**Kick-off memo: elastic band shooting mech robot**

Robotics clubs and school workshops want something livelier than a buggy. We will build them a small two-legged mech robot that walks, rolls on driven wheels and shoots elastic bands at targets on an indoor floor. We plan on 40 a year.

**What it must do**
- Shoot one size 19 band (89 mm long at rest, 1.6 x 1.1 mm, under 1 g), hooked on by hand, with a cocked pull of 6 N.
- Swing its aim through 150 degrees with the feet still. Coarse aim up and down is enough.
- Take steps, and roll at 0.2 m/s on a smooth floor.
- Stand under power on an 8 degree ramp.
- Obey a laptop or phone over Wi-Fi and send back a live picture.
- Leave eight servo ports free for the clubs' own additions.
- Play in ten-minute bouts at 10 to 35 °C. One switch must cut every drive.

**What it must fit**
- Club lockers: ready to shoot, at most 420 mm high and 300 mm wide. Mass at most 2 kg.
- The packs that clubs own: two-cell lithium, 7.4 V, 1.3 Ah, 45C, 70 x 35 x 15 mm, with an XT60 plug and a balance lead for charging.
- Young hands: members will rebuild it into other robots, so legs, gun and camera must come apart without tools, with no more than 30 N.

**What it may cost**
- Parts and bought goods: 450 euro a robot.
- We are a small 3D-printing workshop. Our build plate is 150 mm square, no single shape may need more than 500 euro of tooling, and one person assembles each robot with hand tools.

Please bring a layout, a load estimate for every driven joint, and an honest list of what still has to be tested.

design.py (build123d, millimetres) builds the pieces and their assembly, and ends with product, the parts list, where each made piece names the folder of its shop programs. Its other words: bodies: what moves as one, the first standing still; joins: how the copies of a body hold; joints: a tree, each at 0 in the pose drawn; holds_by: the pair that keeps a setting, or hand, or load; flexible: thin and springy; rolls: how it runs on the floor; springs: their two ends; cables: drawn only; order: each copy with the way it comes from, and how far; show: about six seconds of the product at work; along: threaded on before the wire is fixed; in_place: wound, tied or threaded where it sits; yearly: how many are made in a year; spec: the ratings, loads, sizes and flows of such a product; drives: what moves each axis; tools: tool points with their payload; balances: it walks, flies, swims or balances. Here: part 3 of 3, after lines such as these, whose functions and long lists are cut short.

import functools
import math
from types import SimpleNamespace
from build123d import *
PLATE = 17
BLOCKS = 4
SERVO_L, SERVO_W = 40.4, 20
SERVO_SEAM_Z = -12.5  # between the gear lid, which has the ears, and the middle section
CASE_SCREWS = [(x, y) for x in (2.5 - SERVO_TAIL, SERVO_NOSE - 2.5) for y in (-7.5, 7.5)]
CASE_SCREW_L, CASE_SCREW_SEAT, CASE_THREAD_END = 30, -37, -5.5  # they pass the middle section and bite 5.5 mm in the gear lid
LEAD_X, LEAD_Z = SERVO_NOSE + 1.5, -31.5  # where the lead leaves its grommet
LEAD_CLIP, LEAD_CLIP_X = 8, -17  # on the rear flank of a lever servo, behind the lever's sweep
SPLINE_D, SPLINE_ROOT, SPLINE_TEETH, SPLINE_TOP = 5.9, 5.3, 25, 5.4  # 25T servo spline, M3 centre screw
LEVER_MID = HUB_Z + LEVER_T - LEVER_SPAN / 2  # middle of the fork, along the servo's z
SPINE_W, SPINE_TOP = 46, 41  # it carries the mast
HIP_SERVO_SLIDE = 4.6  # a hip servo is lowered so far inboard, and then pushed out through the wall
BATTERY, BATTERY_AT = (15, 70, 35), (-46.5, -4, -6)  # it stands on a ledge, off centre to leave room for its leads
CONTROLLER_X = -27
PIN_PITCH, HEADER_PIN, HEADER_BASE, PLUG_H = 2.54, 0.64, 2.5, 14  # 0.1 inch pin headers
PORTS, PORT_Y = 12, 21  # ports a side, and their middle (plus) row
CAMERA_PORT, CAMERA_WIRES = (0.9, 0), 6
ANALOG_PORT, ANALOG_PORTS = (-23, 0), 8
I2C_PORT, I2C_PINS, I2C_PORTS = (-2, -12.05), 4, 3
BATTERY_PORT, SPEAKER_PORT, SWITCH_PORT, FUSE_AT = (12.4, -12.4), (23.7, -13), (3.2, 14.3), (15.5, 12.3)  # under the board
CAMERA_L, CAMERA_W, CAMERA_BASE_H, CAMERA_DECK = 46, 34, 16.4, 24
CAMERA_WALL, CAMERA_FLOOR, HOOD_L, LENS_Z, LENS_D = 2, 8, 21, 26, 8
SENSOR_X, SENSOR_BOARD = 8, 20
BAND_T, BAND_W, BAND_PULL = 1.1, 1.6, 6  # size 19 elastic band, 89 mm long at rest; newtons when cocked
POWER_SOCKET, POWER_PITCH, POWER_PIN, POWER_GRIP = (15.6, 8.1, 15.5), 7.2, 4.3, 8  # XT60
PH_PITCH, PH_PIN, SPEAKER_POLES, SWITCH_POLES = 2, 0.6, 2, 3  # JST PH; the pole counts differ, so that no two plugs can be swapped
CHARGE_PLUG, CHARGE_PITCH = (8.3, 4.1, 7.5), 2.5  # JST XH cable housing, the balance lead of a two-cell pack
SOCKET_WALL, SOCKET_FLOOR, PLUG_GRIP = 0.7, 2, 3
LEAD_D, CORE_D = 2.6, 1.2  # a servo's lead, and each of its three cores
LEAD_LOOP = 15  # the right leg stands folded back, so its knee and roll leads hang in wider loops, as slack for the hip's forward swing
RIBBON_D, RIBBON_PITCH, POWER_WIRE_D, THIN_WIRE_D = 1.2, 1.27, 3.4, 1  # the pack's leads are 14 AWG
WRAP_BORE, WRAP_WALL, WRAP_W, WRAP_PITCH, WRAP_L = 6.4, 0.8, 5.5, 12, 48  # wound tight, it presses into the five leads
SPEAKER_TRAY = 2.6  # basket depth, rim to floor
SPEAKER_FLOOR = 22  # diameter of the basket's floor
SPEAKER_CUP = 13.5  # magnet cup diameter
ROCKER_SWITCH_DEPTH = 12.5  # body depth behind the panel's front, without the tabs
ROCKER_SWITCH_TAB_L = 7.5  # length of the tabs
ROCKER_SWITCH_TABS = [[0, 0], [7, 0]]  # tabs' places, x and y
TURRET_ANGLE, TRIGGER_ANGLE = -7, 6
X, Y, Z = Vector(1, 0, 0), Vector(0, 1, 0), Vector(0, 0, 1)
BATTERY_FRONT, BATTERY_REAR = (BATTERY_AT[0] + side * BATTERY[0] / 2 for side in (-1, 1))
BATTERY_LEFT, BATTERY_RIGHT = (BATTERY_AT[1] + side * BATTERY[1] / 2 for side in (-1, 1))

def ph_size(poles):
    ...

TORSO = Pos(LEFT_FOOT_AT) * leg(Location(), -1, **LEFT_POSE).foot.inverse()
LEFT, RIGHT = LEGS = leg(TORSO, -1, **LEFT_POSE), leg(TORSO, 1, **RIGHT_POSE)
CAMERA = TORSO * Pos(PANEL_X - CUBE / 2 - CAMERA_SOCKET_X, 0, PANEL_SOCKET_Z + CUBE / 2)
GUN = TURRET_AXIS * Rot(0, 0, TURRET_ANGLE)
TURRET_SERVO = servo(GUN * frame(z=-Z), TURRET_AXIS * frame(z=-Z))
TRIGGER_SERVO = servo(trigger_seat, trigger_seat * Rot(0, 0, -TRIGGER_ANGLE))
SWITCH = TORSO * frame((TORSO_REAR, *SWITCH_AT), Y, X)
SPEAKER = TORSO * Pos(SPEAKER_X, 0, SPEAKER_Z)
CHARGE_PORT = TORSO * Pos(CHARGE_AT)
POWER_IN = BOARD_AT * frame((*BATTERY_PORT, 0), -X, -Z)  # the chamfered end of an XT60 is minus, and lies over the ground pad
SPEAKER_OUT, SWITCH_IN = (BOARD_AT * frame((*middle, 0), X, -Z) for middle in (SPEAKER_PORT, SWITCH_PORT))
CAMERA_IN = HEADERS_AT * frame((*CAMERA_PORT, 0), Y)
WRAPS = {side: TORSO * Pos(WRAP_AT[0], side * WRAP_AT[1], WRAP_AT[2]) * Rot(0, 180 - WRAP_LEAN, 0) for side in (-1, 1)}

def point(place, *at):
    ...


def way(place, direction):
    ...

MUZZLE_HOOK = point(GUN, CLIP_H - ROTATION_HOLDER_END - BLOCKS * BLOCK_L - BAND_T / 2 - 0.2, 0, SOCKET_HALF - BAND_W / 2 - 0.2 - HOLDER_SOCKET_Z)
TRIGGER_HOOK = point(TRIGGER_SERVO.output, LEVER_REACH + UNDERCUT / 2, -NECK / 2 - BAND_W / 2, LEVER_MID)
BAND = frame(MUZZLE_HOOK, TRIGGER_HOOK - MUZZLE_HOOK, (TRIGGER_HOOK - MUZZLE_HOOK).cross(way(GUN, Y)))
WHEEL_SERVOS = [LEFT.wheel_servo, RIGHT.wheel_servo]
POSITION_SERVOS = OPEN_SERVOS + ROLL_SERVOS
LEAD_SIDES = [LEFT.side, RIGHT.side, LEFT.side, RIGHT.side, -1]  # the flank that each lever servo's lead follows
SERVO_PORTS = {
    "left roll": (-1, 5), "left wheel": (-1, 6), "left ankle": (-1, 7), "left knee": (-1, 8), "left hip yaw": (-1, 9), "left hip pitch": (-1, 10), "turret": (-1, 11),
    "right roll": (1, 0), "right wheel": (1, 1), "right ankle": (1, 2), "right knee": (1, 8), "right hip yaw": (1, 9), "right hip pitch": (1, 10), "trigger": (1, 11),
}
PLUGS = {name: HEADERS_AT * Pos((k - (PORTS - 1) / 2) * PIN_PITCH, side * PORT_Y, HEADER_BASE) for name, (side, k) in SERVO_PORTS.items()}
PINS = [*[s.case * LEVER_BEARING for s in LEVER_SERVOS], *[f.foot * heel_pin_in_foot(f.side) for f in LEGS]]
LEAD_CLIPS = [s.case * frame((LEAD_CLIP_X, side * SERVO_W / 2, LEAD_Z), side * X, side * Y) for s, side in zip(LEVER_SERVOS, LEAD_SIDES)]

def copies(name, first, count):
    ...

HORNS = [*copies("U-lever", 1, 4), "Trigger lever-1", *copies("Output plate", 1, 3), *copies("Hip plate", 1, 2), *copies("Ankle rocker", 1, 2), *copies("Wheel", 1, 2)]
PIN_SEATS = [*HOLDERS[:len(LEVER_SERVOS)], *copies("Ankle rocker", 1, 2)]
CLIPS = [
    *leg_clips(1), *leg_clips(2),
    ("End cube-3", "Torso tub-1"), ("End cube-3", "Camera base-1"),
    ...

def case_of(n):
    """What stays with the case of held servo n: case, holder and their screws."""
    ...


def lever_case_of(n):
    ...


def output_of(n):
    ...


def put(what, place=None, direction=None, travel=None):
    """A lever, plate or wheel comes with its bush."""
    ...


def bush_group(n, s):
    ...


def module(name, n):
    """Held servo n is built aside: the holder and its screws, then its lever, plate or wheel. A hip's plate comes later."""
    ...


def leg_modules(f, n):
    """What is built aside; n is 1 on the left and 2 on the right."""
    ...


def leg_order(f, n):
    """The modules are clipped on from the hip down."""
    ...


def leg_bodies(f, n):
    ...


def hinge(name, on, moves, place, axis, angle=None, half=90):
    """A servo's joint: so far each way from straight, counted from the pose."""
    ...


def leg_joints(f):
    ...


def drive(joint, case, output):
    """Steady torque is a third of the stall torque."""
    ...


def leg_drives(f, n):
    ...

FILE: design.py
# ---------------------------------------------------------------- show and wiring
STRIDE = {"left hip pitch": -26, "left hip yaw": 14, "left knee": 28, "left ankle": -8, "left roll": -8}
TYRE_STEP = {"right hip pitch": 1.2, "right hip yaw": -10, "right knee": 15, "right ankle": -16, "right roll": 8}
BRACE = {"right hip pitch": -11, "right hip yaw": -10, "right knee": -1.7, "right ankle": 12.5, "right roll": -1.8}


def via(body, place, at, towards=None):
    return [body, point(place, *at), None if towards is None else way(place, towards).normalized()]


def cable(d, finish, stations):
    """A cable through its stations; where one gives no direction, the cable runs smoothly from the one before to the next."""
    through = []
    for k, (body, at, towards) in enumerate(stations):
        if towards is None:
            before, after = at - stations[k - 1][1], stations[k + 1][1] - at
            towards = (before.normalized() * after.length + after.normalized() * before.length).normalized()
        through.append([body, at, towards])
    return {"d": d, "finish": finish, "through": through}


def servo_lead(name, stations, flat=()):
    """Three cores that lie together from the servo to its plug, where they part to the signal, plus and ground pins. In the first stations they may lie flat."""
    inward = -SERVO_PORTS[name][0]
    middle = cable(LEAD_D, None, [*stations, via("torso", PLUGS[name], (0, 0, PLUG_H), -Z)])["through"]
    cores = []
    for k, colour in enumerate(("#ecebe4 plastic", "#a5463a plastic" if "wheel" in name else "#cfcdc4 plastic", "#2a2a2a plastic")):
        through, across = [via("torso", PLUGS[name], (0, inward * (1 - k) * PIN_PITCH, PLUG_H), -Z)], way(TORSO, inward * Y)
        for place, (body, at, towards) in reversed(list(enumerate(middle[:-1]))):
            across = (across - towards * across.dot(towards)).normalized()
            aside = flat[place] * (k - 1) * CORE_D if place < len(flat) else across.rotate(Axis((0, 0, 0), towards), 120 * k - 30) * (LEAD_D - CORE_D) / 2
            through.insert(0, [body, at + aside, towards])
        cores.append(cable(CORE_D, colour, through))
    return cores


def round_nose(body, s, side):
    """A lever servo's lead lies flat round the case's nose, inside the fork's sweep, and along its flank through the clip."""
    flank = SERVO_W / 2 + CORE_D / 2
    path = [((LEAD_X, 0), (0.8, 0.6)), ((13, 3.6), (0, 1)), ((11.6, 9.4), (-0.55, 0.8)), ((7.8, 11.3), (-1, 0)),
            ((LEAD_CLIP_X + LEAD_CLIP, flank), (-1, 0)), ((LEAD_CLIP_X - LEAD_CLIP / 2, flank), (-1, 0))]
    return [via(body, s.case, (x, side * y, LEAD_Z), (dx, side * dy, 0)) for (x, y), (dx, dy) in path], [way(s.case, Z)] * len(path)


def hip_lead(f):
    """It passes through the spine and rises beside the mast, out of the leg's way."""
    s = f.side
    return servo_lead(f"{f.name} hip pitch", [
        via("torso", f.hip_servo.case, (LEAD_X, 0, LEAD_Z), X), via("torso", f.hip_servo.case, (17, 0, LEAD_Z), X), via("torso", TORSO, (25.5, s * 18.5, 6), (0, s * 0.3, 1)),
        via("torso", TORSO, (23, s * 19.5, 42)), via("torso", TORSO, (13, s * 18, 65)), via("torso", TORSO, (-4, s * 18, 75), -X)])


def leg_leads(f):
    """Each lead hangs in a loop that lasts for the whole range of its joints, rises inside the knee, and runs through the wrap to its port."""
    s = f.side
    hip, thigh, shank, ankle, foot = (f"{f.name} {link}" for link in ("hip", "thigh", "shank", "ankle", "foot"))
    grommet, loop = (LEAD_X, 0, LEAD_Z), LEAD_LOOP if f is RIGHT else 0
    (knee_start, knee_flat), (ankle_start, ankle_flat) = round_nose(thigh, f.knee_servo, s), round_nose(ankle, f.ankle_servo, s)
    starts = {
        "hip yaw": [via(hip, f.yaw_servo.case, grommet, X), via(hip, f.hip, (84, s * 3, 0)), via(hip, f.hip, (101, s * 5, -28)),
                    via(hip, f.hip, (98, -s * 6, -50)), via(hip, f.hip, (84, -s * 32, -44))],
        "knee": [*knee_start, via(thigh, f.knee_servo.case, (-29, s * 13, -22), Z), via(thigh, f.knee_servo.case, (-28, s * 14, 4), Z),
                 via(thigh, f.knee_servo.case, (loop / 2 - 40, s * (14 + loop), 24 + loop))],
        "ankle": [*ankle_start, via(ankle, f.ankle_servo.case, (-26.5, s * 13.5, -40), -Z), via(ankle, f.ankle_servo.case, (-18, s * 13, -55)),
                  via(shank, f.shank, (12, -s * 62, -62)), via(shank, f.shank, (36, -s * 54, -52)),
                  via(shank, f.shank, (50, -s * 46, -27)), via(shank, f.shank, (32, -s * 44, 4))],
        "wheel": [via(shank, f.wheel_servo.case, grommet, (1, 0, -0.5)), via(shank, f.shank, (76, -s * 24, -33)),
                  via(shank, f.shank, (70, -s * 54, -26)), via(shank, f.shank, (46, -s * 64, -6)), via(shank, f.shank, (24, -s * 50, 10))],
        "roll": [via(foot, f.roll_servo.case, grommet, (1, 0, 2)), via(foot, f.foot, (-38, s * 28.5, 15.5)),
                 via(foot, f.foot, (-19, s * 30, 16.5)), via(foot, f.foot, (-3, s * 38, 11)),
                 via(foot, f.foot, (13, s * 48, 6)), via(foot, f.foot, (32, s * 50, 6)),
                 via(shank, f.shank, (76, s * 8, -28)), via(shank, f.shank, (66, -s * (14 + 2 * loop), loop / 2 - 6)),
                 via(shank, f.shank, (30, -s * (36 + 2 * loop), 10 + loop / 2))],
    }
    leads = hip_lead(f)
    for k, (name, start) in enumerate(starts.items(), 1):
        ring = Vector(LEAD_D, 0, 0).rotate(Axis.Z, 360 * k / len(starts))  # its place in the bundle
        past_knee = [via(thigh, f.knee, (12 + ring.X, ring.Y - s * 43, 24))] if k > 2 else []
        wrap = [via("torso", WRAPS[s], (ring.X, ring.Y, z), -Z) for z in (WRAP_L, WRAP_L / 2, 0)]
        arch = via("torso", TORSO, (-1 - k, s * 24 + ring.Y, 76 + 1.4 * k), -X)
        leads += servo_lead(f"{f.name} {name}", [*start, *past_knee, *wrap, arch], {"knee": knee_flat, "ankle": ankle_flat}.get(name, ()))
    return leads


def ribbon_wire(y):
    return cable(RIBBON_D, "#b7b0dc plastic", [
        via("torso", CAMERA, (SENSOR_X + 5, y, LENS_Z - 7), X), via("torso", CAMERA, (32, y, 15), X), via("torso", CAMERA, (CAMERA_L - 5.5, y, CAMERA_DECK - 1), Z),
        via("torso", TORSO, (-60, y, 59.5)), via("torso", TORSO, (-38, y, 65), X), into_socket(CAMERA_IN, ph_size(CAMERA_WIRES), y * PH_PITCH / RIBBON_PITCH)])


def into_socket(place, size, x, grip=PLUG_GRIP):
    return via("torso", place, (x, 0, size[2] + grip), -Z)


def inside(at, towards=None):
    return via("torso", TORSO, at, towards)


def power_wire(side, colour):
    """From the pack's end, over its top and down across the hip servos."""
    x, pole = BATTERY_AT[0] - 2 * side, side * POWER_PITCH / 2
    under = CONTROLLER_X + BATTERY_PORT[0] + pole
    return cable(POWER_WIRE_D, colour, [
        inside((x, BATTERY_RIGHT, 7), Y), inside((x, BATTERY_RIGHT + 10.3, 17.3), Z), inside((x + 3, BATTERY_RIGHT, 32), (0.6, -0.8, 0.1)),
        inside((-29 - side, 19 + 3 * side, 25), (0.6, -0.3, -0.7)), inside((under, BATTERY_PORT[1] + 11, 11), -Y),
        into_socket(POWER_IN, POWER_SOCKET, -pole, POWER_GRIP)])


def balance_wire(k, colour):
    """From the pack's end down to the plug beside it; a longer lead is folded there."""
    return cable(THIN_WIRE_D, colour, [
        inside((BATTERY_REAR - 4.5 + 1.1 * k, BATTERY_RIGHT, 2), Y), inside((-44.25 + 1.8 * k, BATTERY_RIGHT + 5.7, -0.5)),
        via("torso", CHARGE_PORT, (k * CHARGE_PITCH, 0, CHARGE_PLUG[2]), -Z)])


def switch_wire(k):
    """Soldered through the eye of its tab, and sleeved."""
    side, (along, _) = 2 * k - 1, ROCKER_SWITCH_TABS[k]
    return cable(THIN_WIRE_D, "red plastic", [
        via("torso", SWITCH, (along, 0, -ROCKER_SWITCH_DEPTH - ROCKER_SWITCH_TAB_L), -Z), inside((-15 - side, 30 + 2 * side, 13)), inside((-10 - side, 18, 13), -Y),
        inside((-17 + side, 10 - side, 19)), inside((CONTROLLER_X + SWITCH_PORT[0] + side * PH_PITCH, SWITCH_PORT[1] - 1, 29)),
        into_socket(SWITCH_IN, ph_size(SWITCH_POLES), side * PH_PITCH)])


def speaker_wire(side, colour):
    pad = (side * SPEAKER_CUP * 0.1, -(SPEAKER_FLOOR + SPEAKER_CUP) / 4, -SPEAKER_TRAY - 1.3)
    return cable(THIN_WIRE_D, colour, [via("torso", SPEAKER, pad, -Z), inside((-27, -20, 31 + side), X), inside((-10, -20, 30 + side), X),
                                       into_socket(SPEAKER_OUT, ph_size(SPEAKER_POLES), -side * PH_PITCH / 2)])


TRIGGER_START, TRIGGER_FLAT = round_nose("gun", TRIGGER_SERVO, LEAD_SIDES[-1])
GUN_LEADS = [
    *servo_lead("turret", [
        via("gun", TURRET_SERVO.case, (LEAD_X, 0, LEAD_Z), X), via("gun", GUN, (26, -6, 27)), via("gun", GUN, (29, -8, 18)), via("gun", GUN, (22, -4, 7)),
        via("torso", TORSO, (66, -17, 87)),
        via("torso", TORSO, (60, -19, 78.5)), via("torso", TORSO, (30, -19, 77), -X), via("torso", TORSO, (-1, -PORT_Y, 75.5), -X)]),
    *servo_lead("trigger", [
        *TRIGGER_START, via("gun", TRIGGER_SERVO.case, (-28, -13, -39)), via("gun", GUN, (-14, 22, 76)),
        via("gun", GUN, (0, 20, 50)), via("gun", GUN, (21, 6, 26)), via("gun", GUN, (27, 4, 4)), via("torso", TORSO, (38, 17, 79), -X),
        via("torso", TORSO, (-1, PORT_Y, 75.5), -X)], TRIGGER_FLAT),
]
INNER_WIRES = [  # they are long enough for the lid to lie beside the tub
    power_wire(-1, "black rubber"), power_wire(1, "red rubber"),
    balance_wire(-1, "black plastic"), balance_wire(0, "white plastic"), balance_wire(1, "red plastic"),
    switch_wire(0), switch_wire(1),
    speaker_wire(-1, "black plastic"), speaker_wire(1, "red plastic"),
]
CABLES = [*leg_leads(LEFT), *leg_leads(RIGHT), *GUN_LEADS, *[ribbon_wire((k - (CAMERA_WIRES - 1) / 2) * RIBBON_PITCH) for k in range(CAMERA_WIRES)], *INNER_WIRES]


def printed(folder, finish="white plastic"):
    return {"folder": folder, "material": "ABS", "finish": finish}


def bought(name, material, finish, grams, threads=None):
    return {"bought": name, "material": material, "finish": finish, "grams": grams, **({"threads": threads} if threads else {})}


def pin_header(port, rows, pins):
    name = f"pin header {rows}x{pins}, 2.54 mm pitch, straight"
    return {f"{port} header": bought(name, "pa6 or pbt, glass-filled", "black plastic", 0.02 * rows * pins),
            f"{port} pins": bought(name, "brass, gold flash", "gold", 0.04 * rows * pins)}


SERVO = "heavy-duty hobby servo 40 x 20, metal gears, 7.4 V, 2.6 A, 180 deg, 1.9 N m"
WHEEL_SERVO = "continuous-turn hobby servo 40 x 20, metal gears, 7.4 V, 1.8 A, 60 rpm, 1.3 N m"
LOUDSPEAKER = "small loudspeaker 28 x 5, 8 ohm, 0.5 W"
ROCKER_SWITCH = "rectangular rocker switch 21 x 15, cut-out 19.2 x 13, 1-pole, 10 A"
CASE_THREADS = [{"male": False, "d": 2, "pitch": 0.4, "from": [x, y, SERVO_SEAM_Z], "to": [x, y, CASE_THREAD_END]} for x, y in CASE_SCREWS]
SPLINE_THREAD = [{"male": False, "d": 3, "pitch": 0.5, "from": [0, 0, SPLINE_TOP], "to": [0, 0, SPLINE_TOP - 6]}]
HEADERS = ["Port header-1", "Port header-2", "Analog header-1", "I2C header-1"]
HEADER_PINS = [name.replace("header", "pins") for name in HEADERS]
BOARD_SOCKETS = ["Power socket-1", "Speaker socket-1", "Switch socket-1"]
INNER_PLUGS = [name.replace("socket", "plug") for name in BOARD_SOCKETS]
SPEAKER_PARTS = ["Speaker basket-1", "Speaker cone-1", "Speaker gasket-1", "Speaker terminals-1"]
NUMBERED_LEGS = [(LEFT, 1), (RIGHT, 2)]

product = {
    "name": "Elastic band shooting robot",
    "yearly": 40,
    "pieces": {
        "Torso tub": printed("torso_tub"),
        "Torso lid": printed("torso_lid"),
        "Controller base": printed("controller_base"),
        "Controller cover": printed("controller_cover"),
        "Controller board": {"folder": "controller_board", "material": "FR4", "finish": "green"},
        "Camera base": printed("camera_base"),
        "Camera hood": printed("camera_hood"),
        "Cube": printed("cube"),
        "End cube": printed("end_cube"),
        "Trigger cube": printed("trigger_cube"),
        "Shank cube": printed("shank_cube"),
        "Barrel block": printed("barrel_block"),

        "Turret bracket": printed("turret_bracket"),
        "Lever holder": printed("lever_holder"),
        "Ankle holder": printed("ankle_holder"),
        "Rotation holder": printed("rotation_holder"),
        "Hip holder": printed("hip_holder"),
        "U-lever": printed("u_lever"),
        "Trigger lever": printed("trigger_lever"),
        "Spline bush": {"folder": "spline_bush", "material": "brass C360", "finish": "brass"},
        "Pivot pin": {"folder": "pivot_pin", "material": "acetal (POM)", "finish": "white plastic"},
        "Output plate": printed("output_plate"),
        "Hip plate": printed("hip_plate"),
        "Ankle rocker": printed("ankle_rocker"),
        "Left sole": printed("left_sole"),
        "Right sole": printed("right_sole"),
        "Foot shell": printed("foot_shell"),
        "Wheel": printed("wheel", "black plastic"),
        "Tyre": {"folder": "tyre", "material": "rubber NR", "finish": "black rubber"},
        "Servo case": bought(SERVO, "pa6, glass-filled", "black plastic", 53, CASE_THREADS),
        "Closed servo case": bought(SERVO, "pa6, glass-filled", "black plastic", 57),
        "Servo output": bought(SERVO, "brass", "brass", 1.2, SPLINE_THREAD),
        "Wheel servo case": bought(WHEEL_SERVO, "pa6, glass-filled", "black plastic", 52, CASE_THREADS),
        "Wheel servo output": bought(WHEEL_SERVO, "brass", "brass", 1.2, SPLINE_THREAD),
        "Battery": bought("lithium polymer battery pack 2S 7.4 V 1.3 Ah 45C (58 A), 70 x 35 x 15, with 40 A protection board and thermistor", "lithium polymer",
                          "#2c3e70 plastic", 80),
        "Battery pad": bought("self-adhesive foam pad 50 x 12 x 5", "foam", "black foam", 0.2),
        "Switch housing": bought(ROCKER_SWITCH, "pa66", "black plastic", 3),
        "Switch rocker": bought(ROCKER_SWITCH, "pa66", "black plastic", 1),
        "Speaker basket": bought(LOUDSPEAKER, "zinc steel", "zinc steel", 5.2),
        "Speaker cone": {**bought(LOUDSPEAKER, "paper or polyester film", "black", 0.16), "flexible": True},
        "Speaker gasket": bought(LOUDSPEAKER, "grey board", "grey", 0.08),
        "Speaker terminals": bought(LOUDSPEAKER, "epoxy board with solder pads", "green", 0.03),
        "Power socket": bought("XT60 board socket, 2 poles, 30 A steady, 60 A peak", "pa66", "yellow plastic", 3.5),
        "Power plug": bought("XT60 cable plug, 2 poles, 30 A steady, 60 A peak", "pa66", "yellow plastic", 3.5),
        "Speaker socket": bought("JST PH board socket, 2 poles, 2 A", "pa66", "white plastic", 0.2),
        "Speaker plug": bought("JST PH crimp plug, 2 poles, 2 A", "pa66", "white plastic", 0.1),
        "Switch socket": bought("JST PH board socket, 3 poles, 2 A", "pa66", "white plastic", 0.25),
        "Switch plug": bought("JST PH crimp plug, 3 poles, 2 A", "pa66", "white plastic", 0.15),
        "Charge plug": bought("JST XH crimp plug XHP-3, 3 shrouded female contacts, 3 A", "pa66", "white plastic", 0.3),
        "Lead clip": bought("self-adhesive clip for flat cable, 8 mm", "pa66", "black plastic", 0.15),
        "Spiral wrap": {**bought("spiral cable wrap for bundles of 6 to 8 mm", "LDPE", "black plastic", 0.5), "flexible": True},
        "Camera module": bought("camera module 640 x 480, 20 x 20, 3.3 V 0.3 W, six-wire lead", "FR4", "black plastic", 4),
        **pin_header("Port", 3, PORTS),
        **pin_header("Analog", 3, ANALOG_PORTS),
        **pin_header("I2C", I2C_PORTS, I2C_PINS),
        "Camera header": bought("JST PH board socket, 6 poles, 2 A", "pa66", "white plastic", 0.4),
        "Servo plug": bought("servo plug, 3 pins, 2.54 mm pitch, 3 A", "pa66", "black plastic", 0.5),
        "Camera plug": bought("JST PH crimp plug, 6 poles, 2 A", "pa66", "white plastic", 0.3),
        "Elastic band": bought("elastic band size 19, 89 x 1.6 x 1.1", "rubber NR", "#cfa574 rubber", 0.3),
        "Spline screw": {"bought": "ISO7380 M3x6", "finish": "blackened steel"},  # locked by a dry nylon patch on its thread, which leaves the ABS under its head unharmed
        "E-clip": {"bought": "DIN6799 6"},
        "Case screw": {"bought": "ISO4762 M2x30"},
        "Ear screw": {"bought": "TAPPING 2.9x9.5"},
        "Shell screw": {"bought": "TAPPING 2.9x9.5"},
        "Board screw": {"bought": "TAPPING 2.2x13"},
        "Camera screw": {"bought": "TAPPING 2.2x9.5"},
    },
    "bodies": {
        "torso": ["Torso tub-1"],
        **leg_bodies(LEFT, 1),
        **leg_bodies(RIGHT, 2),
        "gun": [*case_of(8), *copies("Barrel block", 1, BLOCKS), "Cube-5", "Trigger cube-1", *lever_case_of(5), "Elastic band-1"],
        "trigger": output_of(5),
        "rocker": ["Switch rocker-1"],
    },
    "joins": [
        *[[plate_piece, socket_piece, "snap"] for plate_piece, socket_piece in CLIPS],
        *[[f"Spline bush-{n}", horn, "press"] for n, horn in enumerate(HORNS, 1)],  # knurled, and pressed in hot
        *[[f"Pivot pin-{n}", seat, "press"] for n, seat in enumerate(PIN_SEATS, 1)],
        *[[f"Lead clip-{n}", f"Servo case-{n}", "glue"] for n in range(1, len(LEAD_CLIPS) + 1)],
        ["Battery pad-1", "Torso tub-1", "glue"],
        ["Battery pad-2", "Battery-1", "glue"],
        *[[f"E-clip-{n}", f"Pivot pin-{n}", "snap"] for n in range(1, len(PINS) + 1)],
        *[[f"Tyre-{n}", f"Wheel-{n}", "press"] for _, n in NUMBERED_LEGS],  # stretched on, its bead in the rim's groove
        ["Switch housing-1", "Torso tub-1", "snap"],
        *[[bar, pins, "press"] for bar, pins in zip(HEADERS, HEADER_PINS)],
        *[[name, "Controller board-1", "solder"] for name in [*HEADER_PINS, *BOARD_SOCKETS, "Camera header-1"]],
        # the plugs hold by their sprung contacts and pull off by hand
        *[[f"Servo plug-{n}", "Port pins-1" if side < 0 else "Port pins-2", "press"] for n, (side, _) in enumerate(SERVO_PORTS.values(), 1)],
        ["Camera plug-1", "Camera header-1", "press"],
        *[[plug, board_socket, "press"] for plug, board_socket in zip(INNER_PLUGS, BOARD_SOCKETS)],
        ["Charge plug-1", "Torso tub-1", "press"],
        ["Speaker basket-1", "Controller base-1", "glue"],
    ],
    "joints": [
        *leg_joints(LEFT),
        *leg_joints(RIGHT),
        hinge("turret", "torso", "gun", GUN, Z, TURRET_ANGLE),
        hinge("trigger", "gun", "trigger", TRIGGER_SERVO.case * Pos(0, 0, LEVER_MID), -Z, TRIGGER_ANGLE),
        {**hinge("power switch", "torso", "rocker", SWITCH * Pos(0, 0, 1), Y), "range": [0, 20], "holds_by": ["Switch rocker-1", "Switch housing-1"]},
    ],
    "drives": [*leg_drives(LEFT, 1), *leg_drives(RIGHT, 2), drive("turret", "Servo case-8", "Servo output-8"), drive("trigger", "Servo case-5", "Servo output-5")],
    "tools": [{"on": f"Barrel block-{BLOCKS}", "at": MUZZLE_HOOK, "payload_kg": 0.001}],  # one band, rounded up to a gram
    "balances": True,  # it walks by set poses, with no tilt sensor, and sags without power
    "rolls": {"along": [-1, 0, 0], "wheels": [["left wheel", "Tyre-1"], ["right wheel", "Tyre-2"]]},
    "springs": [{"copy": "Elastic band-1", "from": ["gun", MUZZLE_HOOK], "to": ["trigger", TRIGGER_HOOK]}],
    # VBAT: 7.4 V from the protected two-cell pack (58 A), by 14 AWG leads, an XT60 plug (60 A peak), a 20 A blade fuse and two 85 A MOSFETs
    # to the middle pin of all 24 ports. The 14 servos draw 11.6 A at their rated torque and 34.8 A if all stall: pack, leads, plug and MOSFETs bear that.
    # The power switch carries only the MOSFETs' gate current, by two soldered wires and a keyed plug. It is the stop: opened, or with a broken wire,
    # it cuts all drives. No servo has a brake.
    # +3V3: 3.3 V, 2 A, from the step-down converter, for the processor, Wi-Fi module, amplifier, camera, analogue and I2C ports.
    # Each servo has its own driver and, but for the wheels, a potentiometer. It takes VBAT, ground and a pulse by its three-core lead (0.9 A rated,
    # 2.6 A stalled, plug 3 A) from the port given in SERVO_PORTS. The standard servo plug has no key: plus lies in its middle, and 1 k in each
    # signal line holds a turned plug or a slipped tool to 8 mA.
    # The camera takes +3V3 and a serial link by the six-wire ribbon and a keyed plug; the speaker hangs on the amplifier by two wires.
    # The pack is taken out and charged by its own balance plug, which stands beside it under the lid and fits a two-cell charger.
    "cables": CABLES,
    "order": [
        *[bush_group(n, s) for n, s in enumerate(POSITION_SERVOS + WHEEL_SERVOS, 1)],
        {"group": "controller", "steps": [put("Controller board-1"), *[put([bar, pins], TORSO, Z, 10) for bar, pins in zip(HEADERS, HEADER_PINS)],
                                          put("Camera header-1", TORSO, Z, 10), put(BOARD_SOCKETS, TORSO, -Z, 10)]},
        {"group": "lid", "steps": [put("Torso lid-1"), put("Controller base-1", TORSO, Z, 10), put(SPEAKER_PARTS, TORSO, Z, 12),
                                   put("@controller", TORSO, Z, 25), put("Controller cover-1", TORSO, Z, 20),
                                   put(copies("Board screw", 1, 4), TORSO, -Z, 30), put(INNER_PLUGS, TORSO, -Z, 18)]},
        {"group": "camera", "steps": [put("Camera hood-1"), {"put": ["Camera module-1"], "path": [way(CAMERA, 2.5 * X), way(CAMERA, -30 * Z)]},
                                      put("Camera base-1", CAMERA, -Z, 20), put(copies("Camera screw", 1, 2), CAMERA, -Z, 25)]},
        module("turret unit", 8),
        module("trigger unit", 5),
        *leg_modules(LEFT, 1),
        *leg_modules(RIGHT, 2),
        put("Torso tub-1"),
        *[{"put": [f"@{f.name} hip unit"], "path": [way(f.hip_servo.case, (0.1 - HIP_SERVO_SLIDE) * Z), way(TORSO, 60 * Z)]} for f in LEGS],
        *[put(copies("Shell screw", 2 * n + 11, 2), f.hip_servo.case, f.side * Y, 15) for f, n in NUMBERED_LEGS],
        {"put": ["Battery pad-1"], "path": [way(TORSO, 8 * X), way(TORSO, 35 * Z)]},
        put("Battery-1", TORSO, Z, 40),
        put("Battery pad-2", TORSO, Z, 10),
        put(["Switch housing-1", "Switch rocker-1"], TORSO, X, 30),
        put("Charge plug-1", TORSO, Z, 40),
        put("@lid", TORSO, Z, 40),
        put(copies("Shell screw", 9, 2), TORSO, Z, 25),
        put(copies("Shell screw", 11, 2), TORSO, X, 18),
        *leg_order(LEFT, 1),
        *leg_order(RIGHT, 2),
        put("End cube-3", TORSO, Z, 60),
        put("@camera", TORSO, -X, 30),
        {"put": ["Cube-3"], "path": [way(TORSO, (SPINE_W / 2 + PLATE / 2 + 0.5) * Y), way(TORSO, 60 * Z)]},
        put("Cube-4", TORSO, X, 35),
        put("Turret bracket-1", TORSO, X, 35),
        put([*copies("Servo plug", 1, len(PLUGS))[::2], "Camera plug-1"], TORSO, Z, 15),
        put(copies("Servo plug", 1, len(PLUGS))[1::2], TORSO, Z, 15),
        put("@turret unit", TORSO, -X, 40),
        put("Barrel block-1", GUN, -Y, 30),
        *[put(name, GUN, Y, 30) for name in copies("Barrel block", 2, BLOCKS - 1)],
        put("Cube-5", GUN, -Y, 30),
        put("Trigger cube-1", GUN, X, 45),
        put("@trigger unit", GUN, Z, 35),
        {"put": copies("Spiral wrap", 1, 2), "in_place": "wound"},
        {"put": ["Elastic band-1"], "in_place": "wound"},  # hooked on by hand before each shot
    ],
    "show": [
        {"move": {"roll": 150, "turret": -45}, "seconds": 1.3},
        *[{"move": move, "seconds": 0.7} for step in (STRIDE, TYRE_STEP) for move in (step, dict.fromkeys(step, 0))],
        {"move": {"turret": 50, **BRACE}, "seconds": 0.9},
        {"move": {"trigger": -75}, "seconds": 0.3},
        {"move": dict.fromkeys(["turret", "trigger", *BRACE], 0), "seconds": 0.8},
    ],
    "spec": {
        "grams": 1600,
        "volts": 7.4,
        "loads": [{"on": f"Barrel block-{BLOCKS}", "newtons": BAND_PULL, "way": way(BAND, X), "at": MUZZLE_HOOK},
                  {"on": "Trigger lever-1", "newtons": BAND_PULL, "way": way(BAND, -X), "at": TRIGGER_HOOK}],
    },
}
